We make painting equipment and sell it through dealers to small shops that coat housings, fittings and toys.
They need a small six-axis arm that stands on a pedestal beside the goods and carries a spray gun.

1. Volume: 200 arms a year.
2. Carry 5 kg at a reach of 990 mm from the shoulder axis to the tool flange. The load's centre may lie up to 50 mm from the flange.
3. Move the gun at 2.5 m/s at full reach, reached within 0.2 s, in short moves. Return to a taught point within 0.2 mm.
4. Turn through 300° at the base, tilt the gun 120° either way from the forearm's line, and roll it 300° either way.
5. Weigh no more than 55 kg. The moving arm must be no wider than 300 mm, to work between hung goods.
6. Fit our pedestal: four M12 bolts on a 210 mm square, on a top 280 mm square. Only the rear may overhang, by up to 100 mm.
7. Tool mounting to ISO 9409-1-31.5-4-M5.
8. Run from our cabinet: 220 V, 1.5 kVA, six 200 V servo amplifiers and 24 V outputs. Its cables end in VG 95234 bayonet plugs, shell 28 with 37 pins and shell 20 with 17. It also feeds clean air by a 4 mm tube, takes it back by an 8 mm tube, and trips below 50 Pa.
9. No axis may drop when power is cut.
10. Withstand paint mist, powder and wiping with ketone and ester solvents. No cables on the outside of the arm.
11. A dealer must be able to change any motor with hand tools and a hoist, without parting the base, upper arm and forearm.
12. We machine and assemble in our own shop with two fitters. We will not keep permanent metal moulds or press dies for this model.

**Design reasoning**

**What the load asks of the joints**

1. **Lengths.** The upper arm is 450 mm. The forearm is 425 mm with a 50 mm offset, so 428 mm from elbow to wrist centre, and the flange lies 115 mm further. Stretched out, that is 450 + 428 + 115 = 993 mm.

2. **Worst torques.** I estimate the links with their drives at 17.7 kg (upper arm), 4.1 kg (elbow), 5.5 kg (forearm) and 2.6 kg (wrist). The load hangs 50 mm beyond the flange.
   - J2: 9.81 × (5 × 1.04 + 2.6 × 0.91 + 5.5 × 0.77 + 4.1 × 0.50 + 17.7 × 0.20) = 171 N m.
   - J3, by the same sum from the elbow: about 60 N m.
   - J4 and J5, tool square to gravity: 5 × 9.81 × 0.165 = 8.1 N m, about 9 with the wrist's own weight.
   - J6: 5 × 9.81 × 0.05 = 2.5 N m.
   - J1 carries no weight in torque. Its inertia at full stretch is about 13 kg m², so 2.5 rad/s in 0.2 s takes 13 × 2.5 / 0.2 = 163 N m, rotors left out.

**Drives without play, in a narrow arm**

3. **Strain wave reducers on all six axes.** At 993 mm, one arc minute of play moves the gun 0.29 mm, which already breaks the 0.2 mm limit. Planetary gearheads lose on that. Each reducer carries its link on its own crossed roller bearing.

4. **Reducer sizes.** J1 and J2 take size 32 (178 N m rated, 433 peak). Size 25 gives 87 N m, half of what J2 needs, but it suits J3. J4 has size 20; J5 and J6 have size 17. At J1 the bearing sees J2's moment, 171 + 163 = 334 N m on a start, against a 580 N m tilting rating.

5. **Motors beside the joints, on belts.** A 750 W motor in line with the J2 reducer would end 79 + 11 + 9 + 126 = 225 mm from the middle plane. With 131 mm on the other side, the arm would be 356 mm wide. So the J2 and J3 motors lie across the arm, inside the web between its two sides, and drive by 5 mm pitch belts under the near cover. The arm is 262 mm wide. The price is a heavy upper arm, which J2 has to lift.

6. **Motor sizes.** J2 gets 2.39 × 40/32 × 100 × 0.7 = 209 N m, more than its reducer's rating. On J4 and J5 the seals on the hollow input shafts drag, by my estimate, 0.36 and 0.27 N m. A 100 W motor would leave J4 only (0.32 × 40/26 − 0.36) × 50 × 0.9 = 6 N m, too little. The 150 W motor has the same 40 mm frame and leaves 17 and 21 N m. I take the gearing at 90% here, because the seals are counted apart, and at 70% for all losses together on the other joints. J6 has a 100 W motor keyed straight into its reducer, for 11 N m. Every motor has a spring-applied 24 V brake.

**Forks that also carry the cables**

7. **A second support at J2, J3 and J5.** The reducers could carry these links alone. I still use forks, because the far side then takes a hollow steel hub in a thin ball bearing, with a bore of 71, 52 or 44 mm for the cables. The bearing's inner ring has 0.5 mm of axial float, so it does not fight the reducer.

8. **One loom through the middle.** It rises through a plastic tube in the J1 reducer, leaves by the J2 hub, climbs the far side of the arm, enters by the J3 hub, passes a 17 mm tube on the J4 axis and reaches the wrist by the J5 hub. Clips on both sides of J1 to J4 keep the twist off the plugs. No cable crosses J6, so it can turn ±360°.

9. **Air through every link.** The 4 mm tube runs to the wrist and the air sweeps back through the arm to the 8 mm outlet. This keeps mist out where a lip seal leaks a little.

**A base that fits the pedestal**

10. **J1 motor inside.** It hangs upright under the deck, 70 mm behind the axis, partly in a rear box. The foot is under 250 mm across and the connectors end 212 mm behind the axis, 72 mm past the pedestal. A lug on the turret meets a block on the base just past ±170°.

**Castings at 200 a year**

11. **Sand-cast A356 links.** Milling the upper arm from solid would start from a 230 × 600 × 185 mm block of about 69 kg, for a casting under 8 kg. Sand casting needs no permanent mould. It asks for 1.1° of draft, 2.5 mm of stock on machined faces and walls of about 4 to 6 mm. Stress does not set the walls: the forearm's neck, a 94/84 mm tube, sees about 34 N m, or 34,000 / 29,500 = 1.2 MPa.

**How the pieces are made**

- Eleven A356 castings: base, turret, upper arm, two arm covers, elbow and its cover, forearm and its two covers, wrist. Milled, then painted with seats masked.
- Turned 6061: J1 adapter, hard anodised because a seal runs on it; J4 drum and ring.
- Turned C45: three hubs, J6 ring, tool flange.
- Five reducer pulleys from toothed 6061 bar; five motor plates laser cut from 6061, then milled, with slots for belt tension.
- Connector plate from 6061; bottom plate and two brackets from S235 sheet; two acetal cable tubes.
- Solid EPDM gaskets, with EPDM foam under the long arm covers; one FR4 encoder board.
- Bought: motors, reducers, belts, motor pulleys, bearings, FKM lip seals, EPDM O-rings and port cap, connectors, clips, pins and screws.

**Order of assembly**

1. Screw the J1 reducer with its pulley to the deck; add seal, adapter and cable tube.
2. Set the turret on the adapter and screw it from below through holes in the deck. Fit the J1 motor and belt through the open bottom.
3. Lower the upper arm over the turret. Push the J2 reducer through the near side, screw its output from the far side, then fit the hub.
4. Join the elbow at J3 in the same way. Fit the J2 and J3 motors and belts.
5. Fit the J4 reducer, then swing its motor in through the elbow's rear opening.
6. On the bench, screw the J4 ring to the drum and the forearm to the ring. Fix this unit to the J4 output through a port in the forearm's root, and cap the port.
7. Fit the wrist with its J5 drive, then the J6 motor, reducer and flange as one unit.
8. Draw in the loom from the base, clip and plug it, and close the covers. Set J1 to J5 to zero on their pairs of marks, and J6 on a mark and the flange's pin hole.

For service, the J2, J3 and J5 motors come out under the near covers, J4 through the elbow's rear, and J6 with its flange.

**Check against the brief**

1. Volume: 200 a year suits sand patterns and bar work; whether your shop can make that many isn't shown until the hours for each arm are worked out (see 12).
2. 5 kg at 990 mm: reach met at 993 mm; the load is to be tested. J2 is the tight one, 171 of 178 N m, and rests on estimated masses. Weigh the first links.
3. Speed: met; J2's 190°/s gives 3.3 m/s and J1 more. J2 needs 334 of 433 N m to lift and start. The 0.2 s start and the 0.2 mm return are to be tested.
4. Motion: met; 340° at the base, ±135° tilt, ±360° roll.
5. Mass about 48 kg, an estimate to be weighed; width 262 mm, met.
6. Pedestal: met by the arm itself, with its holes on 210 mm and 72 of the 100 mm used at the rear; the cabinet's plugs and cables reach further back. Only 28 mm is left for them, so you must tell us whether the limit counts them; if it does, the connectors must move.
7. Tool flange: met; four M5 on 31.5 mm, a 40 mm spigot, a 20 mm bore and a 5 mm pin hole.
8. Cabinet: connectors (shell 28 with 37 pins, shell 20 with 17) and air lines (4 and 8 mm) met. The motors add up to 2,300 W, so 1.5 kVA holds only while they do not all work hard together. The controller must limit their total power; to be tested, as is the 50 Pa.
9. Power cut: a brake on every axis; J2's must hold 171 / 125 = 1.4 N m at the motor. To be tested. On J2 to J5 the brake acts through the belt, so a broken belt would let the joint drop. The manual must therefore forbid anyone to be under the arm unless it is propped, and before release these belts must be tested at the brakes' full torque and given a fixed life.
10. Solvents: FKM does not like ketones or esters, and wiping reaches at least the port cap, so the cap and the O-rings are EPDM, like the gaskets. They go in with polyglycol grease, because mineral oil swells EPDM and silicone spoils paint. The lip seals are FKM, and solvent can run in to them through gaps of 1 to 2 mm, so this is not met: before release they must get PTFE lips, which the model doesn't have yet. Such lips want hardened running faces, and the hubs are plain C45. J4's lip runs on the 8 mm flange of its reducer, and J5's seat is only 5 mm wide, so the faces and the seals to fit them have still to be worked out. The new seals, with their drag and wear, the J6 reducer's own seal, which lies open at the tool flange, and the paint are to be tested. None of the arm's own cables runs outside; met. The gun's hoses have no way inside and must hang outside.
11. Service: met, but the J1 motor comes out from below, so the arm must be lifted off its pedestal. The J4 motor comes out only after the loom's bracket in the elbow. Each brake leaves with its motor, so the links beyond J2 to J5 must be propped or slung first.
12. Shop limits: met on tooling, if a supplier cuts the gaskets with dies of its own. Two fitters have about 2 × 1,700 / 200 = 17 hours for each arm; to be tested.

Trade-offs, and what is left to do:
- The arm is not certified for explosive atmospheres. Solvent mist and powder can ignite, so before release arm, purge and cabinet must be tested and certified together as a pressurised enclosure to IEC 60079-2, which costs time and may change the electrics.
- Only J1 has a hard stop; the controller limits the rest. That stays open: the turret has threads for a bumper, but no bumper is in the model yet, and stops for J2 and J3 have to be designed before release. J2 must stay within 110° forward, because the arm meets the turret's disc past 113°.
- Reducer lengths and output faces differ between makers, so they must be checked against the units bought before patterns are cut.

design.py (build123d, millimetres) builds the pieces and their assembly, and ends with product, the parts list, where each made piece names the folder of its shop programs. Its other words: bodies: what moves as one, the first standing still; joins: how the copies of a body hold; joints: a tree, each at 0 in the pose drawn; couples: gears, screws, belts and cables; cables: drawn only; order: each copy with the way it comes from, and how far; show: about six seconds of the product at work; stands: false if it is held, hung or bolted down; mounted: what a wall, door or bench holds; yearly: how many are made in a year; spec: the ratings, loads, sizes and flows of such a product; drives: what moves each axis; tools: tool points with their payload. Part 1 of 4:

FILE: design.py
"""LP990 six-axis spray painting arm: 5 kg at 990 mm."""

import math
from collections import namedtuple
from functools import cache

from build123d import *


# ---------------------------------------------------------------- axes
J2_Z = 345  # shoulder above the floor
UPPER = 450  # J2 to J3
FORE = 425  # J3 to the wrist centre, along J4
OFFSET = 50  # J4 above J3
TOOL = 115  # wrist centre to the tool flange
J2_POSE, J3_POSE, J5_POSE = 15.2, -6.9, -81.7  # from upright, square to the upper arm, and straight
J1_RANGE, J2_RANGE, J3_RANGE = (-170, 170), (-110, 80), (-70, 90)  # past -113 the upper arm would meet the turret's disc
J4_RANGE, J5_RANGE, J6_RANGE = (-190, 190), (-135, 135), (-360, 360)

# ---------------------------------------------------------------- shop sizes
DRAFT = 1.1  # on every casting, from its parting
SLOPE = math.tan(math.radians(DRAFT))
STOCK = 2.5  # left on cast faces that are machined
PLAY = 0.03  # off every spigot
TIGHT = 0.02  # N7 seat of a bearing's outer ring, with retaining compound; more would take up the bearing's play
LEAD = 0.5  # lead-in chamfers
GASKET, SQUEEZED = 1, 0.85  # cover gaskets, free and fitted
FOAM, FOAM_SQUEEZED, REBATE_AT, REBATE_W = 2, 1.3, 1.8, 6  # the arm covers' gaskets, and their rebate behind a lip
MARK_D, MARK_DEEP = 3, 2  # zero marks: a pair across each joint, in line at zero, for a two-pin gauge
DATUM_D = 10  # reamed with a link's pilot; its bearing seat is bored true to this hole
CORD, GROOVE_W, GROOVE_H, GROOVE_AT = 2, 2.8, 1.5, 2.6  # O-rings and their grooves
PITCH = {3: 0.5, 4: 0.7, 5: 0.8, 6: 1.0, 12: 1.0}
CLEAR = {3: 3.4, 4: 4.5, 5: 5.5, 6: 6.6}
HEAD = {3: 5.5, 4: 7, 5: 8.5, 6: 10}  # ISO 4762
KEY = {3: 2.5, 4: 3, 5: 4, 6: 5}
SINK = {3: 6, 4: 7.5}
WASHER = {3: (7, 0.5), 4: (9, 0.8), 5: (10, 1)}  # ISO 7089
POINT, JIG_POINT = math.tan(math.radians(20)), math.tan(math.radians(31))  # of a 140 and a 118 degree drill

# ---------------------------------------------------------------- bought units
# Reducers have the flanges, bores and ratings of their frame sizes; their lengths and output faces follow no one maker's sheet
Gear = namedtuple("Gear", "size ratio od ft pcd n m body outz outd opcd on om pin back ind ipcd im inz bore rated tilt grams")
GEAR_32 = Gear(32, 100, 142, 11, 132, 12, 5, 115, 42, 97, 68, 12, 6, 5, 80, 54, 45, 4, 9, 36, 178, 580, 3600)
GEAR_25 = Gear(25, 100, 107, 9, 96, 12, 4, 86, 36, 70, 50, 8, 5, 4, 62, 42, 35.5, 3, 9, 29, 87, 258, 1700)
GEAR_20 = Gear(20, 50, 90, 8, 81, 8, 4, 70, 33, 58, 44, 8, 4, 4, 72, 32, 26.5, 3, 18, 21, 33, 187, 1100)
GEAR_17 = Gear(17, 50, 79, 8, 71, 8, 4, 63, 24, 50, 38, 6, 4, 3, 48, 32, 26.5, 3, 6, 19, 21, 124, 620)
GEAR_J6 = Gear(17, 50, 79, 15, 71, 8, 3, 63, 13, 44, 32, 8, 3, 3, 48, 20, 0, 0, 6, 8, 21, 64, 560)
PILOT, PIN_DEEP = 3, 6.5  # height of a reducer's pilots; the pin hole in its output
PIN_SHANK, PIN_HEAD, PIN_SHORT = 5, 6, 3  # diamond pins: a head fills its hole, which shuts the pin in; the wrist's is short, to pass the fork's cheek
PIN_TIGHT, PIN_LAND, PIN_FLANK = 0.02, 0.2, 30  # their p6 shank, their land as a part of the diameter, the angle of their flats
JACK_M, JACK_N, JACK_ANGLE = 4, 4, 105  # jacking threads in the flange of size 32; at J2 one carries a cover's post

Motor = namedtuple("Motor", "watts w length flange pilot pcd holes m shaft reach key torque grams cable")
MOTOR_750 = Motor(750, 80, 126, 8, 70, 90, 4, 5, 19, 35, 6, 2.39, 2900, 7)
MOTOR_400 = Motor(400, 60, 115, 7, 50, 70, 4, 4, 14, 30, 5, 1.27, 1500, 6)
MOTOR_150 = Motor(150, 40, 112, 5, 30, 46, 2, 4, 8, 25, 3, 0.48, 740, 5)
MOTOR_100 = Motor(100, 40, 100, 5, 30, 46, 2, 4, 8, 25, 3, 0.32, 620, 5)
STATOR_END, BRAKE_END, POWER_AT, ENCODER_AT = 0.48, 0.76, 0.6, 0.86  # as parts of a motor's length
SOCKET_W, SOCKET_H, PLUG_H, ENCODER_CABLE = 12, 2, 6, 4.5

Tooth = namedtuple("Tooth", "high r blend")  # the round HTD tooth or groove, and the radius that leads into it
Belt = namedtuple("Belt", "pitch w land back tooth groove hub rim")
HTD_5 = Belt(5, 15, 0.57, 1.17, Tooth(2.06, 1.49, 0.43), Tooth(2.2, 1.65, 0.48), 8, 1.5)
HTD_3 = Belt(3, 9, 0.38, 0.85, Tooth(1.17, 0.87, 0.26), Tooth(1.28, 0.97, 0.3), 6, 1)

Wheel = namedtuple("Wheel", "gear belt teeth track top")  # pulleys on the reducers; track: the belt's middle
WHEEL_32 = Wheel(GEAR_32, HTD_5, 40, 11.5, 20)
WHEEL_25 = Wheel(GEAR_25, HTD_5, 32, 11.5, 20)
WHEEL_WRIST = Wheel(GEAR_20, HTD_3, 40, 6, 11.5)
COLLAR = 2  # over the input shaft
Pinion = namedtuple("Pinion", "motor belt teeth hub_d m")  # pulleys on the motors
PINION_750 = Pinion(MOTOR_750, HTD_5, 32, 35, 5)
PINION_400 = Pinion(MOTOR_400, HTD_5, 28, 30, 5)
PINION_150 = Pinion(MOTOR_150, HTD_3, 26, 18, 3)

Plate = namedtuple("Plate", "motor t length width m slots")  # motor plates; -x is toward the reducer
PLATE_750 = Plate(MOTOR_750, 8, 84, 116, 5, [(x, y) for x in (-24, 10) for y in (-50, 50)])
PLATE_400 = Plate(MOTOR_400, 6, 96, 62, 4, [(x, y) for x in (-40, 40) for y in (-22, 22)])
PLATE_100 = Plate(MOTOR_100, 5, 40, 40, 3, [(-33, -26), (-33, 26)])  # for the 40 mm frame
SLIDE, PLATE_R, EAR_R, NOTCH_X = 3, 6, 4.5, -21  # belt adjustment; corners; ears and notch of the small plate

Hub = namedtuple("Hub", "d od b track seal_od seal flange pcd n m t bore seat face start")  # far side of J2, J3 and J5
HUB_J2 = Hub(80, 100, 10, 85, 105, 10, 108, 98, 6, 4, 5, 71, 78, 63.5, 45)
HUB_J3 = Hub(60, 78, 10, 65, 80, 8, 88, 78, 6, 4, 5, 52, 78, 63.5, 15)
HUB_J5 = Hub(50, 62, 6, 55, 65, 5, 73, 65, 4, 3, 4, 44, 52, 35, 45)
FLOAT = 0.5  # between a bearing's inner ring and the hub's shoulder: the reducer alone places the link along the axis

# ---------------------------------------------------------------- base
FOOT, FOOT_T, FOOT_R, FOOT_EDGE, FOOT_HOLES, FOOT_HOLE = 246, 15, 18, 2, 210, 13
PAD, RELIEF = 37, 5.5  # corner pads under the foot
DRUM_R, DRUM_H, DRUM_BLEND = 105, 225, 12
BOX_X, BOX_Y, BOX_LOW, BOX_TOP, BOX_EAVE, BOX_RIDGE, BOX_R = 189, 75, 19, 221, 210, 122, 5
BOX_BLEND, FOOT_BLEND = 12, 10
STOP_X, STOP_L, STOP_W, STOP_TOP = 108, 20, 20, 241
WALL = 6  # base and turret
DECK_TOP, DECK_LOW, DECK_PAD, DECK_PAD_D = 181, 172, 171, 13  # the deck, and the faced pads under it
MOUTH_R, MOUTH_X, MOUTH_Y = 88, 115, 60  # opening in the bottom
HATCH_W, HATCH_H, HATCH_Z, HATCH_WALL = 104, 146, 115, 10  # opening in the rear
J1_SEAL = (180, 200, 15)
TURRET_PCD, TURRET_N, ACCESS = 162, 8, 12
LOOM_R, LOOM_POST, POWER_CLIP_D, SIGNAL_CLIP_D, EARTH_ANGLE = 78, 80, 16, 13, 135  # cable clips and earth under the deck
STANDOFF_J1, FOOT_DOWEL, FOOT_DOWEL_OFF = 30, 8, 13
BOTTOM_T, BOTTOM_R, BOTTOM_X, BOTTOM_Y, BOTTOM_PCD = 2, 107, 121, 76, 198
PANEL_T, PANEL_W, PANEL_H, PANEL_HOLES = 5, 130, 174, (118, 160)
Socket = namedtuple("Socket", "at shell flange holes")  # VG 95234 bayonet receptacles for rear mounting, shells 28 and 20
POWER_IN, SIGNAL_IN = Socket((24.5, 31), 46.7, 50.8, 39.7), Socket((-21.5, 51), 34.2, 38, 29.4)
Union = namedtuple("Union", "at tube bore stud")  # push-in unions for the purge air, M12 x 1
AIR_IN, AIR_OUT, UNION_M, UNION_HEX, UNION_H = Union((-13, 21), 4, 3, 16), Union((24.5, 66), 8, 6, PANEL_T), 12, 14, 16
EARTH_AT, BOARD_AT, BOARD, BOARD_HOLES, BOARD_T, BOARD_POST = (-42, 12), (0, -34), (96, 68), (88, 60), 1.6, 10

# ---------------------------------------------------------------- turret, about J2
DISC_LOW, DISC_TOP, DISC_EDGE = -119, -97, 4
HEAD_R, LINK_Y, COLUMN_R, COLUMN_BLEND = 80, 63.5, 3, 13  # LINK_Y: half width of turret and elbow
LUG_X, LUG_W, LUG_LOW, LUG_H = 125, 14, -115, 10
FLAT_ANGLE, FLAT_AT, BUMPER_Y, BUMPER_DROP = 41, 78.5, 32, 6  # bumper seat on the head
POCKET_J2, WEB_J2 = 72, 10
TURRET_CLIP_Z, TURRET_POST, TURRET_EARTH_AT = -12, 15, (-14, 14)  # cable clip and earth on the inside of that web
ADAPTER_HUB, ADAPTER_T, ADAPTER_RIM = 134, 8, 10
Tube = namedtuple("Tube", "od bore length flange pcd")  # cable tubes
TUBE_J1, TUBE_J4, TUBE_T = Tube(34, 29, 94, 56, 46), Tube(20, 17, 90, 35, 27), 3

# ---------------------------------------------------------------- upper arm, about J2, z toward J3
SHOULDER_R, ELBOW_R, BACK_R, FRONT_R = 80, 70, 950, 800
GAP_Y, RIM_Y, INNER_EDGE = 65.5, 115, 5
WEB_DEPTH, WEB_TOP_R, WEB_TOP = 97, 73.5, ((0, 378), (130, 340))
WEB_LOW = ((-50, 100), (150, 62))
BULGE_R, BULGE_FLAT, BULGE_EDGE, WEB_EDGE, WEB_ROOT = 73, 51, 14, 4, 3
J2_LEAN, J3_LEAN = 6.5, 16.6  # of the belts against the arm
ARM_WALL, ARM_FLOOR, SEAT_Y = 5, 71, 79
COVER_SCREWS = [(-11, 507), (-35, 285), (87, 304), (87, 100), (-41, 120)]
COVER_EDGE, COVER_H, COVER_CROWN, COVER_R, COVER_SEAT = 6.5, 16, 60, 4, 5
COVER_WALL, BOSS_R, BOSS_H, COVER_POST = 3.6, 10, 14, 25
ARM_CLIPS, CLIP_Y, LOW_CLIP_D, HIGH_CLIP_D = [(60, 108), (37, 374)], 88, 20, 15  # each clip has the size of the bundle in it
CLIP_T, CLIP_W, CLIP_EYE = 1.3, 10, 6

# ---------------------------------------------------------------- elbow, about J3
BARREL_R, TUBE_R, ELBOW_X, ELBOW_BLEND = 70.5, 62, 103, 12
SLANT_AT, ELBOW_BACK = 103, 68  # the rear face lies at x + z = SLANT_AT
TOP_BOSS_X, TOP_BOSS, TOP_BOSS_Z = -24, 19, 116
LID_A, LID_B, LID_CUT = 86, 60.5, 18
LID_ROWS = ((-STOCK, -0.2, -1.5), (5, 0.6, 5.5), (10, 3, 13), (13.5, 9, 23), (15, 19, 35))  # height, inset at the sides and at the tip
LID_SCREWS, LID_SEAT = [(s, way * 48) for s in (-7, 34) for way in (1, -1)] + [(75, 0)], 4
LID_OPENING = ((-13, 36), (18, 42), (56, 38), (67, 16))
ELBOW_WALL, POCKET_J3, WEB_J3, J4_MOTOR_X, J4_WALL = 5, 56, 8, 63.5, 10
J4_LUG_T, J4_LUG_H, J4_LUG_Y, J4_LUG_Z, BACK_FACE_D, BACK_FACE_L = 9, 15, 22, 46, 40, 26  # lugs for the J4 motor plate, faced from behind
RIB_X, RIB_T, RIB_W, RIB_LOW, RIB_SCREWS = -7, 7, 26, 75, [(-7, 81), (7, 81)]  # carries the clamp bracket
EYE_M, EYE_DEEP, EYE_BOSS = 6, 15, 24  # thread for a DIN 580 eye bolt in the top boss
J4_CLIP_D, J4_CLIP_AT = 13, 13  # the clips at both ends of the length that J4 twists

# ---------------------------------------------------------------- forearm, about the wrist centre, x toward J3
RING_D, RING_X, RING_T, RING_PCD, RING_N = 120, 265, 8, 108, 12
DRUM_END = FORE - ELBOW_X - 1
DRUM_BORE, DRUM_SPIGOT, J4_SEAL = 96, 66, (90, 110, 12)
NECK_R, NECK_BORE, NECK_PCD, NECK_N = 47, 72, 83, 8
SWELL_R, SWELL_X = 60, (130, 200, 212, 226)  # where the round root starts, is full, falls, and meets the neck
FORK_R, FORK_H, FORK_Y, FORK_GAP, CHEEK_Y, ROOT_X, FORK_END = 55, 48, 69, 43, 36.5, 135, 204
TAIL_X, TAIL_ANGLE, TAIL_L = 162, 26.5, 43  # the covers' seats turn inward here
FORE_WALL, FORE_FLOOR, J5_SEAT, FORE_ROOM_X = 4.5, 48, 57, 178
FLANK_T, KEYHOLE_H, KEYHOLE_FOOT, KEYHOLE_TOP, KEYHOLE_BLEND, FLANK_EDGE = 6, 21, (43, 35), (31, 21), 4, 2.5
FLANK_SCREWS, TAIL_SCREWS, FLANK_SEAT = [(-48, 0), (92, 41), (92, -41)], [(30, 40), (30, -40)], 2.8
FORE_CLIP, FORE_CLIP_Y, FORE_CLIP_D, FORE_EARTH = (43, 13), 58, 10, [(58, -32), (58, 32)]
J5_MOTOR_TURN = -90  # its plugs face up
PORT_X, PORT_D, PORT_BOSS, PORT_L, PORT_CAP = 88, 52, 58, 9, 7  # capped port in the root, a driver's way to the J4 output
RING_PIN, RING_PIN_HEAD, DRUM_WAY = 4, RING_T + PIN_SHORT, 8  # one diamond pin clocks drum, ring and forearm; a driver's ways through the drum
BRACKET_T, BRACKET_R = 2, 2  # bent brackets for clips and plugs
PLUGS_X, PLUGS_W, PLUGS_H, PLUGS_Z, PLUGS_SCREWS, PLUGS_CLIP = 74, 42, 21, 12.5, [(-25, 18), (25, 18)], (-29, 68)  # plug bracket under the far cover
Inline = namedtuple("Inline", "w h at")  # the J6 motor's plugs: neither fits the other's socket
INLINE_POWER, INLINE_ENCODER = Inline(9.8, 7.4, -10), Inline(11.4, 5.8, 9)

# ---------------------------------------------------------------- wrist, about its centre, tool toward -z
WRIST_Y, CAP_X, CAP_TOP, SNOUT_D, SNOUT_END, SNOUT_BLEND = 35, 42, 61, 81, 68, 4
J6_RING_D, J6_RING_T = 82, 10
J6_SPIGOT, J6_SPIGOT_H, WEB_J5, J6_PLUG, J6_SUNK, J6_EARTH_X = 60, 8, 8, 16, 6, 24.5
J6_CLOCK = 157.5  # the J6 reducer's screws lie between the tool's, and its pin opposite the tool's
FLANGE_D, FLANGE_PCD, FLANGE_BORE, FLANGE_DEEP, FLANGE_PIN = 40, 31.5, 20, 6, 5  # ISO 9409-1-31.5-4-M5
FLANGE_T = TOOL - SNOUT_END - J6_RING_T - GEAR_J6.ft - GEAR_J6.outz

X, Y, Z = Vector(1, 0, 0), Vector(0, 1, 0), Vector(0, 0, 1)
UP, DOWN = (Align.CENTER, Align.CENTER, Align.MIN), (Align.CENTER, Align.CENTER, Align.MAX)


# ================================================================ frames and machined features
def frame(at, z, x=None):
    return Plane(at, x_dir=x, z_dir=z).location


def spot(place, x=0, y=0, z=0):
    return (place * Pos(x, y, z)).position


def normal(place):
    return Plane(place).z_dir


def circle(place, pcd, n, z=0, start=0):
    return [spot(place * Rot(0, 0, start + 360 * k / n), pcd / 2, 0, z) for k in range(n)]


def side(y):
    """The sketch plane at y, with the link's x and z in it."""
    return Plane.XZ.offset(-y)


def on_side(y, points):
    return [Vector(u, y, v) for u, v in points]


# way points out of the metal, toward the tool
Bore = namedtuple("Bore", "at way d depth lead", defaults=(0,))
Tapped = namedtuple("Tapped", "spots way m depth through", defaults=(False,))
Drilled = namedtuple("Drilled", "spots way d depth sink_d sink", defaults=(0, 0))  # spots: under the screw heads
Reamed = namedtuple("Reamed", "spots way d depth")
Marked = namedtuple("Marked", "spots way d depth", defaults=(MARK_D, MARK_DEEP))


def facing(at, way, d, height=STOCK + 0.5):
    """A round face machined at the given place."""
    return Bore(at + way * height, way, d, height)


def turned(profile):
    """A solid about z from (diameter, z) corners."""
    with BuildPart() as solid:
        with BuildSketch(Plane.XZ):
            with BuildLine():
                Polyline([(d / 2, z) for d, z in profile], close=True)
            make_face()
        revolve(axis=Axis.Z)
    return solid.part


def cut(*features):
    """Takes bores and holes out of the part being built."""
    for f in features:
        if isinstance(f, Bore):
            mouth = [(f.d + 2 * f.lead, 0), (f.d, -f.lead)] if f.lead else [(f.d, 0)]
            profile = [*mouth, (f.d, -f.depth), (0, -f.depth)]
        elif isinstance(f, Tapped) and not f.through:
            core, low = f.m - PITCH[f.m], f.depth + 3 * PITCH[f.m]
            profile = [(f.m, 0), (f.m, -f.depth), (core, -f.depth), (core, -low), (0, -low - core / 2 * POINT)]
        elif isinstance(f, Marked):
            profile = [(f.d, 1), (f.d, -f.depth), (0, -f.depth - f.d / 2 * JIG_POINT)]
        elif isinstance(f, Reamed):
            low = f.depth + 1
            profile = [(f.d, 0), (f.d, -f.depth), (f.d - 0.2, -f.depth), (f.d - 0.2, -low), (0, -low - (f.d - 0.2) / 2 * POINT)]
        else:
            d = f.m if isinstance(f, Tapped) else f.d
            sunk = [(f.sink_d, f.sink), (f.sink_d, 0)] if getattr(f, "sink", 0) else []
            profile = [*sunk, (d, 0), (d, -f.depth), (0, -f.depth)]
        with Locations(*[frame(p, f.way) for p in ([f.at] if isinstance(f, Bore) else f.spots)]):
            add(turned([(0, profile[0][1]), *profile]), mode=Mode.SUBTRACT)


def drafted(sketch, half):
    """A prism along y that has the sketch's size at both ends and is widest at the parting, y = 0."""
    with BuildPart() as prism:
        widest = offset(sketch, half * SLOPE, kind=Kind.INTERSECTION, mode=Mode.PRIVATE).face()
        extrude(widest if widest.normal_at().Z > 0 else -widest, amount=half, taper=DRAFT)
        mirror(about=Plane.XY)
    return prism.part.rotate(Axis.X, 90)


def edges_where(part, test):
    return [e for e in part.edges() if all(test(e @ t) for t in (0, 0.5, 1))]


def edges_at(part, y):
    return edges_where(part, lambda p: abs(abs(p.Y) - y) < 0.01)


# ================================================================ drives
Drive = namedtuple("Drive", "seat turn gear wheel pinion plate teeth motor_z")
# seat: the reducer in the frame of the link that carries it, z toward its output; turn: where the motor stands round it


def near(y, z=0):
    return frame((0, -y, z), Y, X)


DRIVE_J1 = Drive(Pos(0, 0, DECK_TOP + GEAR_32.ft), 0, GEAR_32, WHEEL_32, PINION_750, PLATE_750, 64, DECK_PAD - STANDOFF_J1 - PLATE_750.t - DECK_TOP - GEAR_32.ft)
DRIVE_J2 = Drive(near(SEAT_Y), J2_LEAN - 90, GEAR_32, WHEEL_32, PINION_750, PLATE_750, 114, 0)
DRIVE_J3 = Drive(near(SEAT_Y, UPPER), 90 - J3_LEAN, GEAR_25, WHEEL_25, PINION_400, PLATE_400, 90, 0)
DRIVE_J4 = Drive(frame((-ELBOW_X - GEAR_20.ft, 0, OFFSET), -X, -Z), 0, GEAR_20, WHEEL_WRIST, PINION_150, PLATE_100, 58, J4_MOTOR_X - ELBOW_X - GEAR_20.ft)
DRIVE_J5 = Drive(near(J5_SEAT), 0, GEAR_17, WHEEL_WRIST, PINION_150, PLATE_100, 113, 0)


def pitch_r(pulley):
    return pulley.teeth * pulley.belt.pitch / (2 * math.pi)


def centres(drive):
    """The distance between the pulleys that the belt's length gives."""
    r1, r2, c = pitch_r(drive.wheel), pitch_r(drive.pinion), 100
    for _ in range(20):
        a = math.asin((r1 - r2) / c)
        c = (drive.teeth * drive.wheel.belt.pitch - r1 * (math.pi + 2 * a) - r2 * (math.pi - 2 * a)) / (2 * math.cos(a))
    return c


def belt_z(drive):
    return -(drive.gear.ft + drive.gear.inz + drive.wheel.track)


def motor_frame(drive):
    """The motor's face, z along its shaft."""
    return drive.seat * Rot(0, 0, drive.turn) * Pos(centres(drive), 0, drive.motor_z) * Rot(0 if drive.motor_z else 180, 0, 0)


def slots(drive, z=0):
    return [spot(motor_frame(drive), x, y, z) for x, y in drive.plate.slots]


def flange_threads(drive, z, way, depth, through=False):
    return Tapped(circle(drive.seat, drive.gear.pcd, drive.gear.n, z), way, drive.gear.m, depth, through)


def output_seat(gear, seat, web):
    """Where a link meets a reducer's output: pilot, screw holes and the hole for its diamond pin."""
    way = normal(seat)
    return (Bore(spot(seat, z=gear.outz - 2), -way, gear.outd, 2, LEAD),
            Drilled(circle(seat, gear.opcd, gear.on, gear.outz + web), way, CLEAR[gear.om], web),
            Reamed(circle(seat, gear.opcd, 1, gear.outz, 180 / gear.on), -way, gear.pin, PIN_SHANK))


def datum(out, web):
    """The hole through the middle of a link's web, whose outer face lies at y = -out."""
    return Reamed([-Y * out], -Y, DATUM_D, web + STOCK + 0.5)


def clip_loop(d):
    """The middle of a P-clip's loop, from under its screw."""
    return Vector(-d / 2 - CLIP_T - CLIP_EYE, 0, d / 2 + CLIP_T)


def far(hub, z=0):
    """A hub's frame in its fork, z inward."""
    return frame((0, hub.seat, z), -Y, X)


def hub_seat(hub, z, wall):
    return (facing(Vector(0, hub.seat, z), Y, hub.flange + 3), Bore(Vector(0, hub.seat, z), Y, hub.track, wall, 1),
            Tapped(circle(far(hub, z), hub.pcd, hub.n, start=hub.start), Y, hub.m, hub.m + 4.2))


def seal_bore(hub):
    return Bore(Y * hub.face, Y, hub.seal_od, hub.seal, LEAD)


def bearing_bore(hub):
    """The outer ring is pressed against the floor of this bore."""
    return Bore(Y * (hub.face - hub.seal), Y, hub.od - TIGHT, hub.b, LEAD)


# ================================================================ base
BASE_DECK = facing(Z * DECK_TOP, Z, GEAR_32.od + 4)
BASE_PILOT = Bore(Z * DECK_TOP, Z, GEAR_32.back, DECK_TOP - DECK_LOW, LEAD)
BASE_RIM = facing(Z * DRUM_H, Z, 2 * DRUM_R + 3, 6)
BASE_SEAL = Bore(Z * DRUM_H, Z, J1_SEAL[1], J1_SEAL[2] + 1, LEAD)
BASE_GEAR = flange_threads(DRIVE_J1, -GEAR_32.ft, Z, DECK_TOP - DECK_LOW, True)
BASE_ACCESS = Drilled(circle(Pos(), TURRET_PCD, TURRET_N, DECK_TOP + STOCK, 180 / TURRET_N), Z, ACCESS, DECK_TOP + STOCK - DECK_LOW)
BASE_POSTS = Tapped([Vector(p.X, p.Y, DECK_TOP + STOCK) for p in slots(DRIVE_J1)], Z, PLATE_750.m, DECK_TOP + STOCK - DECK_PAD, True)
BASE_LOOM = Tapped([spot(Rot(0, 0, angle), LOOM_R, 0, DECK_TOP + STOCK) for angle in (90, -90, EARTH_ANGLE)], Z, 4, BASE_POSTS.depth, True)
BASE_PADS = [facing(Vector(p.X, p.Y, DECK_PAD), -Z, DECK_PAD_D + 3) for p in BASE_POSTS.spots + BASE_LOOM.spots]
BASE_BOLTS = Drilled([p.position for p in GridLocations(FOOT_HOLES, FOOT_HOLES, 2, 2).local_locations], -Z, FOOT_HOLE, FOOT_T + 1)
BASE_DOWELS = Reamed([Vector(way * FOOT_HOLES / 2, way * (FOOT_HOLES / 2 - FOOT_DOWEL_OFF), 0) for way in (1, -1)], -Z, FOOT_DOWEL, 7)
BASE_BOTTOM = Tapped(circle(Pos(), BOTTOM_PCD, 6, RELIEF)[1:] + [Vector(MOUTH_X - 15, way * (MOUTH_Y + 9), RELIEF) for way in (1, -1)], -Z, 4, 6.5)
BASE_MARK = Marked([Vector(0, DRUM_R, DRUM_H - 21)], Y)
PANEL = frame((BOX_X + SQUEEZED, 0, HATCH_Z), X, Y)
PANEL_SPOTS = [p.position for p in GridLocations(PANEL_HOLES[0], PANEL_HOLES[1] / 2, 2, 3).local_locations]
BASE_PANEL = Tapped([spot(PANEL, p.X, p.Y, -SQUEEZED) for p in PANEL_SPOTS], X, 4, HATCH_WALL, True)


def roofed(low, high, half):
    """A slab between two heights whose faces fall away from the parting."""
    with BuildPart() as slab:
        with BuildSketch(Plane.YZ):
            Polygon((-half, low), (0, low - half * SLOPE), (half, low), (half, high), (0, high + half * SLOPE), (-half, high), align=None)
        extrude(amount=2 * half, both=True)
    return slab.part


def keyhole_plan(r, x, y):
    with BuildSketch() as plan:
        Circle(r)
        Rectangle(x, 2 * y, align=(Align.MIN, Align.CENTER))
        fillet(plan.vertices().filter_by(lambda v: v.X > 0 and abs(v.Y) > 1), 6)
    return plan.sketch


def box_blend():
    """The fillet between the drum and a side of the rear box, which runs out under the roof."""
    y = BOX_Y + BOX_BLEND - 0.1
    centre = Vector(math.sqrt((DRUM_R + BOX_BLEND - 0.1) ** 2 - y**2), y)
    with BuildPart() as blend:
        with BuildSketch(Plane.XY.offset(FOOT_T - 2)):
            Polygon(centre, centre * 0.87, (centre.X, BOX_Y - 3), align=None)
        extrude(amount=BOX_TOP - BOX_R - FOOT_T + 2, dir=Z)
        with Locations(centre):
            add(turned([(0, 0), (2 * BOX_BLEND, 0), (2 * BOX_BLEND, BOX_EAVE - 4), (2 * BOX_BLEND + 4, BOX_TOP), (0, BOX_TOP)]), mode=Mode.SUBTRACT)
    return blend.part


def foot_blend(plan):
    """The fillet between the foot and a side of the rear box."""
    y, z = BOX_Y + FOOT_BLEND - 0.1, FOOT_T + FOOT_BLEND - 0.5
    with BuildPart() as blend:
        with BuildSketch(Plane.YZ.offset(DRUM_R / 2)):
            with Locations((y, z)):
                Rectangle(FOOT_BLEND + BOX_R + 1, FOOT_BLEND + 2, align=Align.MAX)
                Circle(FOOT_BLEND, mode=Mode.SUBTRACT)
        extrude(amount=DRUM_R)
        extrude(Pos(-FOOT_EDGE, 0, 0) * plan, amount=50, dir=Z, mode=Mode.INTERSECT)
    return blend.part


@cache
def base_body():
    half, lean = FOOT / 2, FOOT / 4 * SLOPE
    with BuildSketch() as outline:
        Polygon((30, 9), (half - 9, 9), (half, BOX_LOW), (BOX_X + STOCK, BOX_LOW), (BOX_X + STOCK, BOX_EAVE), (BOX_RIDGE, BOX_TOP), (30, BOX_TOP), align=None)
        fillet(outline.vertices().filter_by(lambda v: v.X > 100), BOX_R + 1)
    with BuildPart() as box:
        add(drafted(outline.sketch, BOX_Y))
        fillet(edges_at(box, BOX_Y), BOX_R)
    with BuildSketch() as block:
        with Locations((STOP_X + STOP_L / 2, STOP_TOP - 13)):
            RectangleRounded(STOP_L, 26, 2)
    with BuildPart() as body:
        with BuildSketch(Plane.XY.offset(-10)) as plan:  # foot
            Polygon((half + 3 * lean, -half), (half - lean, half), (lean - half, half), (-half - 3 * lean, -half), align=None)
            fillet(plan.vertices().group_by(Axis.Y)[-1], FOOT_R)
        extrude(amount=40)
        split(bisect_by=Plane((0, half / 2, FOOT_T), z_dir=(0, SLOPE, 1)), keep=Keep.BOTTOM)
        fillet(body.faces().sort_by(Axis.Z)[-1].edges().filter_by(lambda e: e.center().Y > 1 - half), FOOT_EDGE)
        split(bisect_by=Plane((0, half, -STOCK), z_dir=(0, -SLOPE, 1)))
        split(bisect_by=Plane.XZ, keep=Keep.BOTTOM)
        mirror(about=Plane.XZ)
        with BuildSketch(Plane.XZ):  # drum, blended into the foot
            with BuildLine():
                Polyline((DRUM_R + DRUM_BLEND - 1, FOOT_T - 1.5), (0, FOOT_T - 1.5), (0, DRUM_H + 10), (DRUM_R, DRUM_H + 10), (DRUM_R, FOOT_T + DRUM_BLEND))
                TangentArc((DRUM_R, FOOT_T + DRUM_BLEND), (DRUM_R + DRUM_BLEND - 1, FOOT_T - 1.5), tangent=(0, -1))
            make_face()
        revolve(axis=Axis.Z)
        add(roofed(-20, DRUM_H + STOCK, half + 1), mode=Mode.INTERSECT)
        add(box.part)
        for blend in (box_blend(), foot_blend(plan.sketch)):
            add([blend, mirror(blend, Plane.XZ, mode=Mode.PRIVATE)])
        add(drafted(block.sketch, STOP_W / 2))  # J1 stop
    return body.part


@cache
def base_room():
    # what the core leaves hollow
    with BuildPart() as box:
        with BuildSketch(Plane.XZ):
            rear, floor, roof = BOX_X - HATCH_WALL, BOX_LOW + WALL, BOX_TOP - WALL + 1
            Polygon((40, floor), (rear, floor), (rear, BOX_EAVE - WALL + 2), (BOX_RIDGE, roof), (40, roof), align=None)
        extrude(amount=BOX_Y - WALL, both=True)
        fillet(box.edges(), 4)
        with Locations((0, 0, DECK_LOW)):
            Cylinder(DRUM_R, 60, align=UP, mode=Mode.SUBTRACT)
    with BuildPart() as room:
        with Locations((0, 0, FOOT_T + 2)):
            Cylinder(DRUM_R - WALL, DECK_LOW - FOOT_T - 2, align=UP)
        with Locations((0, 0, DECK_TOP + STOCK)):
            Cylinder(J1_SEAL[1] / 2 - STOCK, 56, align=UP)
        fillet(room.edges().filter_by(GeomType.CIRCLE).filter_by(lambda e: e.center().Z < DRUM_H), 3)
        add(box.part)
        with Locations(*[(pad.at.X, pad.at.Y, DECK_PAD - STOCK) for pad in BASE_PADS]):
            Cylinder(DECK_PAD_D / 2, DECK_LOW - DECK_PAD + 2 * STOCK, align=UP, mode=Mode.SUBTRACT)
        with Locations((0, 0, DECK_LOW - 5)):
            Cylinder(GEAR_32.back / 2 - STOCK, 25, align=UP)
        extrude(Pos(0, 0, -10) * keyhole_plan(MOUTH_R, MOUTH_X, MOUTH_Y), amount=45)
        with BuildSketch(Plane.YZ.offset(BOX_X - 20)):
            with Locations((0, HATCH_Z)):
                RectangleRounded(HATCH_W, HATCH_H, 8)
        extrude(amount=30)
    return room.part


def make_base():
    with BuildPart() as base:
        add(base_body())
        add(base_room(), mode=Mode.SUBTRACT)
        Box(400, 400, 20, align=DOWN, mode=Mode.SUBTRACT)  # underside
        Box(FOOT - 2 * PAD, 300, RELIEF, align=UP, mode=Mode.SUBTRACT)
        Box(300, FOOT - 2 * PAD, RELIEF, align=UP, mode=Mode.SUBTRACT)
        split(bisect_by=Plane.YZ.offset(BOX_X), keep=Keep.BOTTOM)  # rear face
        cut(BASE_RIM, BASE_SEAL, BASE_DECK, BASE_PILOT, BASE_GEAR, BASE_ACCESS, *BASE_PADS, BASE_POSTS, BASE_LOOM, BASE_BOLTS, BASE_DOWELS, BASE_BOTTOM, BASE_PANEL, BASE_MARK)
    return base.part


# ================================================================ turret
J2_OUT = SEAT_Y - GEAR_32.outz  # the output's face, from the middle plane
ADAPTER_TOP = DECK_TOP + GEAR_32.ft + GEAR_32.outz + ADAPTER_T
TURRET_FACE = facing(-Y * (J2_OUT + 2), -Y, GEAR_32.body + 6)
TURRET_PILOT, TURRET_SCREWS, TURRET_PIN = output_seat(GEAR_32, near(SEAT_Y), WEB_J2)
TURRET_INSIDE = facing(Y * (WEB_J2 - J2_OUT), Y, GEAR_32.opcd + 16)
TURRET_SEAL, TURRET_BEARING = seal_bore(HUB_J2), bearing_bore(HUB_J2)
TURRET_SPIGOT = Bore(Z * DISC_LOW, -Z, ADAPTER_HUB, ADAPTER_TOP - J2_Z - DISC_LOW + 1, 1)
TURRET_BOLTS = Tapped(circle(Pos(), TURRET_PCD, TURRET_N, DISC_LOW, 180 / TURRET_N), -Z, 6, 12)
TURRET_DOWEL = Reamed([Vector(-TURRET_PCD / 2, 0, DISC_LOW)], -Z, 6, 8)
TURRET_DATUM = datum(J2_OUT, WEB_J2)
TURRET_LOOM = Tapped(on_side(WEB_J2 - J2_OUT, [(-clip_loop(LOW_CLIP_D).X, TURRET_CLIP_Z), TURRET_EARTH_AT]), Y, 4, WEB_J2, True)
TURRET_MARKS = [Marked([Vector(0, DRUM_R, DISC_LOW + 6)], Y), Marked([Vector(HEAD_R + 10 * SLOPE, LINK_Y - 10, 0)], X)]
FLAT = Rot(0, FLAT_ANGLE, 0) * frame(-X * FLAT_AT, -X, Z)
TURRET_BUMPER = Tapped([spot(FLAT, -BUMPER_DROP, way * BUMPER_Y, (LINK_Y - BUMPER_Y) * SLOPE) for way in (1, -1)], normal(FLAT), 5, 6)


def column_outline(inset, flat):
    with BuildSketch() as outline:
        Circle(HEAD_R - inset)
        Rectangle(2 * (HEAD_R - inset), 8 - DISC_TOP - 1.5 * inset, align=(Align.CENTER, Align.MAX))
        with Locations(Rot(0, 0, -FLAT_ANGLE) * Pos(-flat, 0)):
            Rectangle(40, 120, align=(Align.MAX, Align.CENTER), mode=Mode.SUBTRACT)
        fillet(outline.vertices().filter_by(lambda v: v.X < 0 and v.Y > 10), 10)
    return outline.sketch


@cache
def turret_body():
    with BuildSketch() as lug:
        with Locations((15 - LUG_X, LUG_LOW + LUG_H / 2)):
            RectangleRounded(30, LUG_H, 1)
    with BuildPart() as column:
        add(drafted(column_outline(0, FLAT_AT), LINK_Y))
        fillet([e for e in edges_at(column, LINK_Y) if e.center().Z > DISC_TOP], COLUMN_R)
    with BuildPart() as body:
        add(roofed(DISC_LOW - STOCK, DISC_TOP - DRUM_R * SLOPE / 2, DRUM_R + 1))
        add(column.part)
        fillet(edges_where(body, lambda p: abs(p.Z - DISC_TOP) < 2 and abs(p.X) < HEAD_R + 5 and abs(p.Y) < LINK_Y + 1), COLUMN_BLEND)
        Cylinder(DRUM_R, 400, mode=Mode.INTERSECT)
        fillet(edges_where(body, lambda p: abs(math.hypot(p.X, p.Y) - DRUM_R) < 0.01 and p.Z > DISC_TOP - 3), DISC_EDGE)
        add(drafted(lug.sketch, LUG_W / 2))
    return body.part


def pocket(r, floor, boss_d, boss_face):
    # the recess that a reducer reaches into, with a raised seat in its floor
    with BuildPart() as recess:
        with BuildSketch(side(-floor)):
            Circle(r - 1)
        extrude(amount=LINK_Y + 12 - floor, taper=-2)
        fillet(recess.edges().filter_by(GeomType.CIRCLE).sort_by(Axis.Y)[-1], 3)
        with BuildSketch(side(-floor)):
            Circle(boss_d / 2)
        extrude(amount=boss_face - floor, taper=10, mode=Mode.SUBTRACT)
    return recess.part


def bearing_boss(hub):
    # the wall round a far bearing
    depth = hub.seal + hub.b + 3
    with BuildPart() as boss:
        with Locations(frame(Y * (hub.face - depth), Y)):
            Cylinder(hub.od / 2 + 6, depth, align=UP)
            Cylinder(hub.od / 2 - STOCK, depth, align=UP, mode=Mode.SUBTRACT)
    return boss.part


@cache
def turret_room():
    # the hollow of the turret
    with BuildPart() as room:
        extrude(side(LINK_Y - WALL) * column_outline(WALL, FLAT_AT - 11), amount=LINK_Y - WALL + J2_OUT - 3)
        fillet(room.edges(), 3)
        with BuildPart() as cellar:
            with Locations((0, 0, DISC_TOP - 8)):
                Box(2 * (HEAD_R - WALL) - 10, 2 * (LINK_Y - WALL) - 2, -POCKET_J2 - WALL - DISC_TOP + 8, align=UP)
            fillet(cellar.edges(), 4)
        with Locations(frame(Y * (WEB_J2 + STOCK - J2_OUT), -Y)):
            Cylinder(GEAR_32.opcd / 2 + 7, 15, align=UP, mode=Mode.SUBTRACT)
        add(bearing_boss(HUB_J2), mode=Mode.SUBTRACT)
        with Locations(frame(Y * 30, Y)):
            Cylinder(HUB_J2.od / 2 - STOCK, LINK_Y - 18, align=UP)
        with Locations((0, 0, DISC_LOW - 12)):
            Cylinder(ADAPTER_HUB / 2 - STOCK, 10 + TURRET_SPIGOT.depth, align=UP)
            Cylinder(LINK_Y - WALL - 4, 35, align=UP)
    return room.part


def turret_pocket():
    return pocket(POCKET_J2, J2_OUT + 3, GEAR_32.outd + 14, J2_OUT + 2 + STOCK)


def make_turret():
    with BuildPart() as turret:
        add(turret_body())
        add([turret_room(), turret_pocket()], mode=Mode.SUBTRACT)
        split(bisect_by=Plane.XY.offset(DISC_LOW))  # underside
        cut(TURRET_SPIGOT, TURRET_BOLTS, TURRET_DOWEL, TURRET_FACE, TURRET_PILOT, TURRET_PIN, TURRET_SEAL, TURRET_BEARING, TURRET_INSIDE, TURRET_SCREWS, TURRET_BUMPER)
        cut(TURRET_DATUM, TURRET_LOOM, *TURRET_MARKS)
    return turret.part


# ================================================================ upper arm
def arc_centre(r0, r1):
    """The point in front of the arm that lies r0 from J2 and r1 from J3."""
    v = (r0**2 - r1**2 + UPPER**2) / (2 * UPPER)
    return Vector(-math.sqrt(r0**2 - v**2), v)


BACK_C, FRONT_C = arc_centre(BACK_R - SHOULDER_R, BACK_R - ELBOW_R), arc_centre(FRONT_R + SHOULDER_R, FRONT_R + ELBOW_R)
LOW_SCREW = (GEAR_32.pcd / 2 * math.cos(math.radians(JACK_ANGLE)), -GEAR_32.pcd / 2 * math.sin(math.radians(JACK_ANGLE)))
ARM_J2_FACE = facing(-Y * SEAT_Y, -Y, GEAR_32.od + 2)
ARM_J3_FACE = facing(Vector(0, -SEAT_Y, UPPER), -Y, GEAR_25.od + 1.5, RIM_Y - SEAT_Y + 1)
ARM_J2_BORE = Bore(-Y * SEAT_Y, -Y, GEAR_32.body, SEAT_Y - GAP_Y, 1)
ARM_J3_BORE = Bore(Vector(0, -SEAT_Y, UPPER), -Y, GEAR_25.body, SEAT_Y - GAP_Y, 1)
ARM_J2_GEAR, ARM_J3_GEAR = flange_threads(DRIVE_J2, 0, -Y, SEAT_Y - GAP_Y, True), flange_threads(DRIVE_J3, 0, -Y, 8.5)
ARM_J2_PLATE, ARM_J3_PLATE = Tapped(slots(DRIVE_J2), -Y, PLATE_750.m, 9.2), Tapped(slots(DRIVE_J3), -Y, PLATE_400.m, 8)
ARM_PADS = [facing(p, -Y, 18) for p in ARM_J2_PLATE.spots + ARM_J3_PLATE.spots]
ARM_J2_HUB, ARM_J3_HUB = hub_seat(HUB_J2, 0, HUB_J2.seat - GAP_Y), hub_seat(HUB_J3, UPPER, HUB_J3.seat - GAP_Y)
ARM_NEAR_COVER = Tapped(on_side(-RIM_Y, COVER_SCREWS), -Y, 4, 9)
ARM_FAR_COVER = Tapped(on_side(RIM_Y, COVER_SCREWS + [LOW_SCREW]), Y, 4, 9)
ARM_CLIP = Tapped(on_side(CLIP_Y, ARM_CLIPS), Y, 4, 9)
ARM_CLIP_PADS = [facing(p, Y, 18) for p in ARM_CLIP.spots]
MARK_Y, J3_MARK_Z = 86, 24
ARM_MARKS = [Marked([Vector(c.X + math.sqrt((r + (RIM_Y - MARK_Y) * SLOPE) ** 2 - (z - c.Y) ** 2), MARK_Y, z)], X)
             for c, r, z in ((BACK_C, BACK_R, 0), (Vector(0, UPPER), ELBOW_R, UPPER + J3_MARK_Z))]


def arm_outline(inset=0):
    j2, j3 = Vector(0, 0), Vector(0, UPPER)
    low, high = SHOULDER_R - inset, ELBOW_R - inset
    ends = [j2 + (j2 - BACK_C).normalized() * low, j3 + (j3 - BACK_C).normalized() * high, j3 + (FRONT_C - j3).normalized() * high, j2 + (FRONT_C - j2).normalized() * low]
    with BuildSketch() as outline:
        with BuildLine():
            RadiusArc(ends[0], ends[1], inset - BACK_R)
            ThreePointArc(ends[1], (0, UPPER + high), ends[2])
            RadiusArc(ends[2], ends[3], FRONT_R + inset)
            ThreePointArc(ends[3], (0, -low), ends[0])
        make_face()
    return outline.sketch


def boss_roots(bay, wall, screws, r):
    """The corners where screw bosses meet the wall of a bay."""
    return [v for v in bay.vertices() if wall.distance_to(v) < 0.01 and min(abs((Vector(v) - Vector(s)).length - r) for s in screws) < 0.01]


def bay_outline(screws):
    # the opening under an arm cover, round its screw bosses
    with BuildSketch() as bay:
        add(arm_outline(ARM_WALL))
        plain = bay.wire()
        with Locations(*screws):
            Circle(BOSS_R, mode=Mode.SUBTRACT)
        fillet(boss_roots(bay, plain, screws, BOSS_R), 4)
    return bay.sketch


def web_outline(inset=0, back=0):
    """The box between the arm's sides, with the bulge for the J2 motor."""
    motor = spot(motor_frame(DRIVE_J2))
    (u0, v0), (u1, v1) = WEB_TOP
    with BuildSketch() as bulge:
        with Locations(Pos(motor.X, motor.Z) * Rot(0, 0, -J2_LEAN)):
            Circle(BULGE_R - inset)
            Rectangle(2 * (BULGE_FLAT - inset), 200, mode=Mode.INTERSECT)
        fillet(bulge.vertices(), BULGE_EDGE)
    with BuildSketch() as web:
        with Locations(BACK_C):
            Circle(BACK_R + back)
            Circle(BACK_R - WEB_DEPTH + inset, mode=Mode.SUBTRACT)
        Polygon(*[(u, v + inset) for u, v in WEB_LOW], (u1 + 20, v1 - inset), (u1, v1 - inset), (u0, v0 - inset), (-50, v0 - inset), align=None, mode=Mode.INTERSECT)
        with Locations((0, UPPER)):
            Circle(WEB_TOP_R + inset, mode=Mode.SUBTRACT)
        add(bulge.sketch)
    return web.sketch


def arm_block():
    return drafted(arm_outline(STOCK * SLOPE), RIM_Y + STOCK)


@cache
def arm_body():
    with BuildSketch() as web:
        add(web_outline(back=8))
        rounded = [Vector(v) for e in web.edges().filter_by(GeomType.CIRCLE) if abs(e.radius - BULGE_EDGE) < 0.01 for v in e.vertices()]
        fillet(web.vertices().filter_by(lambda v: v.X < WEB_DEPTH / 2 and Vector(v) not in rounded), WEB_EDGE)
    with BuildPart() as gap:  # the room that turret and elbow turn in
        with BuildSketch(Plane.XZ):
            add(arm_outline(-25))
            add(web.sketch, mode=Mode.SUBTRACT)
        extrude(amount=GAP_Y, both=True)
        fillet([e for e in edges_at(gap, GAP_Y) if web.wire().distance_to(((e @ 0.5).X, (e @ 0.5).Z)) < 0.01], WEB_ROOT)
    with BuildPart() as body:
        add(arm_block())
        add(gap.part, mode=Mode.SUBTRACT)
        rim = arm_outline(-(RIM_Y - GAP_Y) * SLOPE).wire()
        fillet([e for e in edges_at(body, GAP_Y) if rim.distance_to(((e @ 0.5).X, (e @ 0.5).Z)) < 0.2], INNER_EDGE)
    return body.part


def motor_window(drive):
    # the way in for a motor and its sockets
    w = drive.pinion.motor.w
    with BuildSketch() as window:
        RectangleRounded(w + SLIDE + 2, w + 3, 6)
        with Locations((-w / 2, 0)):
            RectangleRounded(2 * (SOCKET_H + PLUG_H + SLIDE), SOCKET_W + 8, 4)
    return motor_frame(drive) * Pos(0, 0, -20) * window.sketch


@cache
def arm_room():
    # the bays under the covers, and the hollow of the web
    with BuildSketch() as inside:
        add(web_outline(ARM_WALL, 1 - ARM_WALL))
        fillet(inside.vertices().filter_by(lambda v: v.Y < 110 or v.Y > 330), 4)
    with BuildSketch() as window:
        add(web_outline(ARM_WALL + 3, -2 * ARM_WALL - 12))
        with Locations((50, 241)):
            Rectangle(200, 226, mode=Mode.INTERSECT)
    with BuildPart() as room:
        for way, screws in ((-1, COVER_SCREWS), (1, COVER_SCREWS + [LOW_SCREW])):
            extrude(side(way * ARM_FLOOR) * arm_outline(ARM_WALL), amount=RIM_Y - BOSS_H - ARM_FLOOR, dir=way * Y)
            extrude(side(way * (RIM_Y - BOSS_H)) * bay_outline(screws), amount=BOSS_H + 20, dir=way * Y)
        fillet(edges_at(room, ARM_FLOOR), 2.5)
        bosses = [(ARM_J2_FACE, SHOULDER_R - 2), (ARM_J3_FACE, GEAR_25.od / 2), (ARM_J2_HUB[0], HUB_J2.flange / 2 + 1), (ARM_J3_HUB[0], HUB_J3.flange / 2 + 1)]
        for face, r in bosses + [(pad, 7) for pad in ARM_PADS + ARM_CLIP_PADS]:
            with Locations(frame(face.at + face.way * (STOCK - face.depth), face.way)):
                Cylinder(r, 22, align=DOWN, mode=Mode.SUBTRACT)
        extrude(side(0) * inside.sketch, amount=GAP_Y, both=True)
        extrude(side(GAP_Y - 5) * window.sketch, amount=15, dir=Y)
        for drive in (DRIVE_J2, DRIVE_J3):
            extrude(motor_window(drive), amount=25)
        for bore in (ARM_J2_BORE, ARM_J3_BORE, ARM_J2_HUB[1], ARM_J3_HUB[1]):
            with Locations(frame(bore.at + bore.way * 5, bore.way)):
                Cylinder(bore.d / 2 - STOCK, bore.depth + 5, align=DOWN)
    return room.part


def make_upper_arm():
    with BuildPart() as arm:
        add(arm_body())
        add(arm_room(), mode=Mode.SUBTRACT)
        Box(400, 2 * RIM_Y, 1200, mode=Mode.INTERSECT)  # rims
        cut(ARM_J2_FACE, ARM_J3_FACE, ARM_J2_BORE, ARM_J3_BORE, *ARM_PADS, *ARM_CLIP_PADS, *ARM_J2_HUB, *ARM_J3_HUB)
        cut(ARM_J2_GEAR, ARM_J3_GEAR, ARM_J2_PLATE, ARM_J3_PLATE, ARM_NEAR_COVER, ARM_FAR_COVER, ARM_CLIP, *ARM_MARKS)
    return arm.part


# ---------------------------------------------------------------- arm covers, seat on z = 0
def cover_holes(way):
    return (Drilled([Vector(way * u, v, COVER_SEAT) for u, v in COVER_SCREWS + [LOW_SCREW]], Z, CLEAR[4], COVER_SEAT, SINK[4], 7),
            Tapped([Vector(0, v, COVER_H) for v in (0, UPPER)], Z, 3, COVER_WALL + 2, True))

def dome(wall):
    """The crowned cover, or the room under it."""
    edge, top = 0.3 + wall * 1.2, COVER_H - wall
    with BuildSketch() as section:
        with BuildLine():
            Polyline((edge + 0.3, COVER_EDGE - wall * 0.7), (edge, -STOCK), (COVER_CROWN, -STOCK), (COVER_CROWN, top))
            TangentArc((COVER_CROWN, top), (edge + 0.3, COVER_EDGE - wall * 0.7), tangent=(-1, 0))
        make_face()
        fillet(section.vertices().filter_by(lambda v: v.Y > 0 and v.X < 10), COVER_R - wall / 2)
    with BuildPart() as solid:
        extrude(Pos(0, 0, -STOCK) * arm_outline(COVER_CROWN), amount=top + STOCK, dir=Z)
        for arc in arm_outline().edges():
            inward = (arc.arc_center - arc @ 0).normalized() * (-1 if abs(arc.radius - FRONT_R) < 1 else 1)
            turn = Z if (arc @ 0 - arc.arc_center).cross(arc % 0).Z > 0 else -Z
            revolve(Plane(arc @ 0, x_dir=inward, z_dir=inward.cross(Z)) * section.sketch, Axis(arc.arc_center, turn), math.degrees(arc.length / arc.radius))
    return solid.part


@cache
def arm_cover_room():
    # the hollow under an arm cover
    with BuildPart() as hollow:
        add(dome(COVER_WALL))
        with Locations(*[(u, v, -STOCK) for u, v in COVER_SCREWS + [LOW_SCREW]]):
            Cone(BOSS_R, BOSS_R + 1, 16, align=UP, mode=Mode.SUBTRACT)
        with Locations(*[(0, v, COVER_H - COVER_WALL - 2) for v in (0, UPPER)]):
            Cone(4, 6, 4, align=UP, mode=Mode.SUBTRACT)
    return hollow.part


def arm_cover(way):
    with BuildPart() as cover:
        add(dome(0))
        add(arm_cover_room(), mode=Mode.SUBTRACT)
        if way < 0:
            mirror(about=Plane.YZ, mode=Mode.REPLACE)
        split(bisect_by=Plane.XY)  # seat
        with BuildSketch() as rebate:  # for the gasket; the lip round it closes on the arm's rim
            add(arm_outline(REBATE_AT))
            add(arm_outline(REBATE_AT + REBATE_W), mode=Mode.SUBTRACT)
        extrude(rebate.sketch if way > 0 else mirror(rebate.sketch, Plane.YZ, mode=Mode.PRIVATE), amount=FOAM_SQUEEZED, dir=Z, mode=Mode.SUBTRACT)
        cut(*cover_holes(way))
    return cover.part


def make_near_arm_cover():
    return arm_cover(1)


def make_far_arm_cover():
    return arm_cover(-1)


def make_arm_gasket():
    # seals an arm cover, and is soft enough to do so between its screws
    with BuildPart() as gasket:
        with BuildSketch():
            add(arm_outline(REBATE_AT + 0.2))
            add(arm_outline(ARM_WALL), mode=Mode.SUBTRACT)
        extrude(amount=FOAM, dir=Z)
    return gasket.part


# ================================================================ elbow
J3_OUT = SEAT_Y - GEAR_25.outz
LID = frame((SLANT_AT - OFFSET, 0, OFFSET), X + Z, Z - X)  # the slanted rear face, x up its slope
J4_MOUTH = Vector(-ELBOW_X, 0, OFFSET)
ELBOW_FACE = facing(-Y * (J3_OUT + 2), -Y, GEAR_25.body + 6)
ELBOW_PILOT, ELBOW_SCREWS, ELBOW_PIN = output_seat(GEAR_25, near(SEAT_Y), WEB_J3)
ELBOW_INSIDE = facing(Y * (WEB_J3 - J3_OUT), Y, GEAR_25.opcd + 14)
ELBOW_SEAL, ELBOW_BEARING = seal_bore(HUB_J3), bearing_bore(HUB_J3)
ELBOW_BORE = Bore(J4_MOUTH, -X, GEAR_20.back, J4_WALL, LEAD)
ELBOW_LUGS = frame((-J4_MOTOR_X - PLATE_100.t, 0, J4_LUG_Z), X, Y)  # their rear faces
CLAMP_Z = OFFSET + clip_loop(J4_CLIP_D).Z
CLAMP = frame((RIB_X, 0, CLAMP_Z), X, Y)
ELBOW_GEAR = flange_threads(DRIVE_J4, -GEAR_20.ft, -X, J4_WALL, True)
ELBOW_PLATE = Tapped(slots(DRIVE_J4, PLATE_100.t + J4_LUG_T), -X, PLATE_100.m, J4_LUG_T, True)
ELBOW_BRACKET = Tapped([Vector(RIB_X, *p) for p in RIB_SCREWS], X, 3, RIB_T, True)
ELBOW_LID = Tapped([spot(LID, s, t) for s, t in LID_SCREWS], normal(LID), 3, 7)
ELBOW_EYE = Tapped([Vector(TOP_BOSS_X, 0, TOP_BOSS_Z)], Z, EYE_M, EYE_DEEP)
ELBOW_EYE_FACE = facing(ELBOW_EYE.spots[0], Z, 30)
ELBOW_DATUM = datum(J3_OUT, WEB_J3)
ELBOW_MARKS = [Marked([Vector(ELBOW_BACK + 16 * SLOPE, LINK_Y - 16, J3_MARK_Z)], X), Marked([J4_MOUTH + Vector(5, TUBE_R)], Y)]


def oval(inset=0, tip=0):
    """The elbow cover's outline: three arcs, cut off straight at the low end."""
    a, b = LID_A - tip, LID_B - inset
    slack = (a - b) * math.hypot(a, b)
    r1, r2 = (a * a + b * b - slack) / (2 * a), (a * a + b * b + slack) / (2 * b)
    end = inset - LID_CUT
    joint = Vector(a - r1, 0) + Vector(a - r1, r2 - b).normalized() * r1
    low = Vector(end, b - r2 + math.sqrt(r2**2 - end**2))
    with BuildSketch() as outline:
        with BuildLine():
            RadiusArc(low, joint, r2)
            ThreePointArc(joint, (a, 0), (joint.X, -joint.Y))
            RadiusArc((joint.X, -joint.Y), (low.X, -low.Y), r2)
            Line((low.X, -low.Y), low)
        make_face()
        fillet(outline.vertices().group_by(Axis.X)[0], 10)
    return outline.sketch


def lid_opening():
    # the way into the elbow under its cover
    with BuildSketch() as opening:
        Polygon(*[(s, -t) for s, t in LID_OPENING], *LID_OPENING[::-1], align=None)
        fillet(opening.vertices(), 10)
    return opening.sketch


def elbow_profile(front, slant, back, r):
    with BuildSketch() as profile:
        Polygon((-front, -45), (0, -45), (back, 0), (back, slant - back), (slant - 125, 125), (-front, 125), align=None)
        Circle(r)
    return profile.sketch


@cache
def elbow_body():
    with BuildSketch() as barrel:
        Circle(BARREL_R - 30 * SLOPE)
    with BuildSketch() as boss:
        with Locations((TOP_BOSS_X, TOP_BOSS_Z + STOCK - 11)):
            RectangleRounded(TOP_BOSS, 22, 1.5)
    with BuildPart() as body:
        add(drafted(barrel.sketch, LINK_Y + 30))
        with Locations(frame(J4_MOUTH - X * 20, X, Z)):
            Cylinder(TUBE_R, 260, align=UP)
        fillet(body.edges().filter_by(GeomType.BSPLINE), ELBOW_BLEND)
        add(drafted(elbow_profile(ELBOW_X + STOCK, SLANT_AT + STOCK * math.sqrt(2), ELBOW_BACK, BARREL_R + 0.3), LINK_Y), mode=Mode.INTERSECT)
        add(drafted(boss.sketch, TOP_BOSS / 2))
    return body.part


def elbow_pocket():
    return pocket(POCKET_J3, J3_OUT + 3, GEAR_25.outd + 14, J3_OUT + 2 + STOCK)


@cache
def elbow_room():
    # the hollow of barrel and tube
    with BuildPart() as room:
        with Locations(frame(J4_MOUTH, X)):
            Cylinder(TUBE_R - ELBOW_WALL, 200, align=UP)
        with Locations(frame(Y * (LINK_Y - WALL), -Y)):
            Cylinder(BARREL_R - ELBOW_WALL, LINK_Y - WALL + J3_OUT - 3, align=UP)
        with Locations((-J4_MOTOR_X, 0, OFFSET - centres(DRIVE_J4))):
            Box(14, MOTOR_150.w + 3, MOTOR_150.w + 3)
        extrude(side(0) * elbow_profile(ELBOW_X - J4_WALL, SLANT_AT - 6 * math.sqrt(2), ELBOW_BACK - WALL, BARREL_R - ELBOW_WALL + 0.5), amount=LINK_Y, both=True, mode=Mode.INTERSECT)
        with Locations(frame(-Y * (J3_OUT - 3), -Y)):
            Cylinder(POCKET_J3 + ELBOW_WALL, 30, align=UP, mode=Mode.SUBTRACT)
        with Locations(frame(Y * (WEB_J3 + STOCK - J3_OUT), -Y)):
            Cylinder(GEAR_25.opcd / 2 + 6, 15, align=UP, mode=Mode.SUBTRACT)
        add(bearing_boss(HUB_J3), mode=Mode.SUBTRACT)
        for way in (1, -1):  # lugs for the J4 motor plate
            with Locations(ELBOW_LUGS * Pos(way * (J4_LUG_Y + TUBE_R / 2), 0, -J4_LUG_T)):
                Box(TUBE_R, J4_LUG_H, J4_LUG_T + STOCK, align=UP, mode=Mode.SUBTRACT)
        with Locations((RIB_X - RIB_T / 2, 0, RIB_LOW)):
            Box(RIB_T, RIB_W, TUBE_R, align=UP, mode=Mode.SUBTRACT)
        with Locations(*[frame(p, normal(LID)) for p in ELBOW_LID.spots]):
            Cylinder(5.5, 12, align=DOWN, mode=Mode.SUBTRACT)
        with Locations(ELBOW_EYE.spots[0]):
            Cylinder(7, EYE_BOSS, align=DOWN, mode=Mode.SUBTRACT)
        with Locations(frame(Y * 30, Y)):
            Cylinder(HUB_J3.od / 2 - STOCK, LINK_Y - 18, align=UP)
        with Locations(frame(J4_MOUTH - X * 12, X)):
            Cylinder(GEAR_20.back / 2 - STOCK, 25, align=UP)
        extrude(LID * Pos(0, 0, -7) * lid_opening(), amount=18, dir=normal(LID))
        with Locations((ELBOW_BACK - WALL, 0, spot(LID, LID_OPENING[0][0]).Z)):  # no lip where the J4 motor swings past
            Box(10, MOTOR_150.w + 10, 15, align=(Align.MAX, Align.CENTER, Align.MAX))
    return room.part
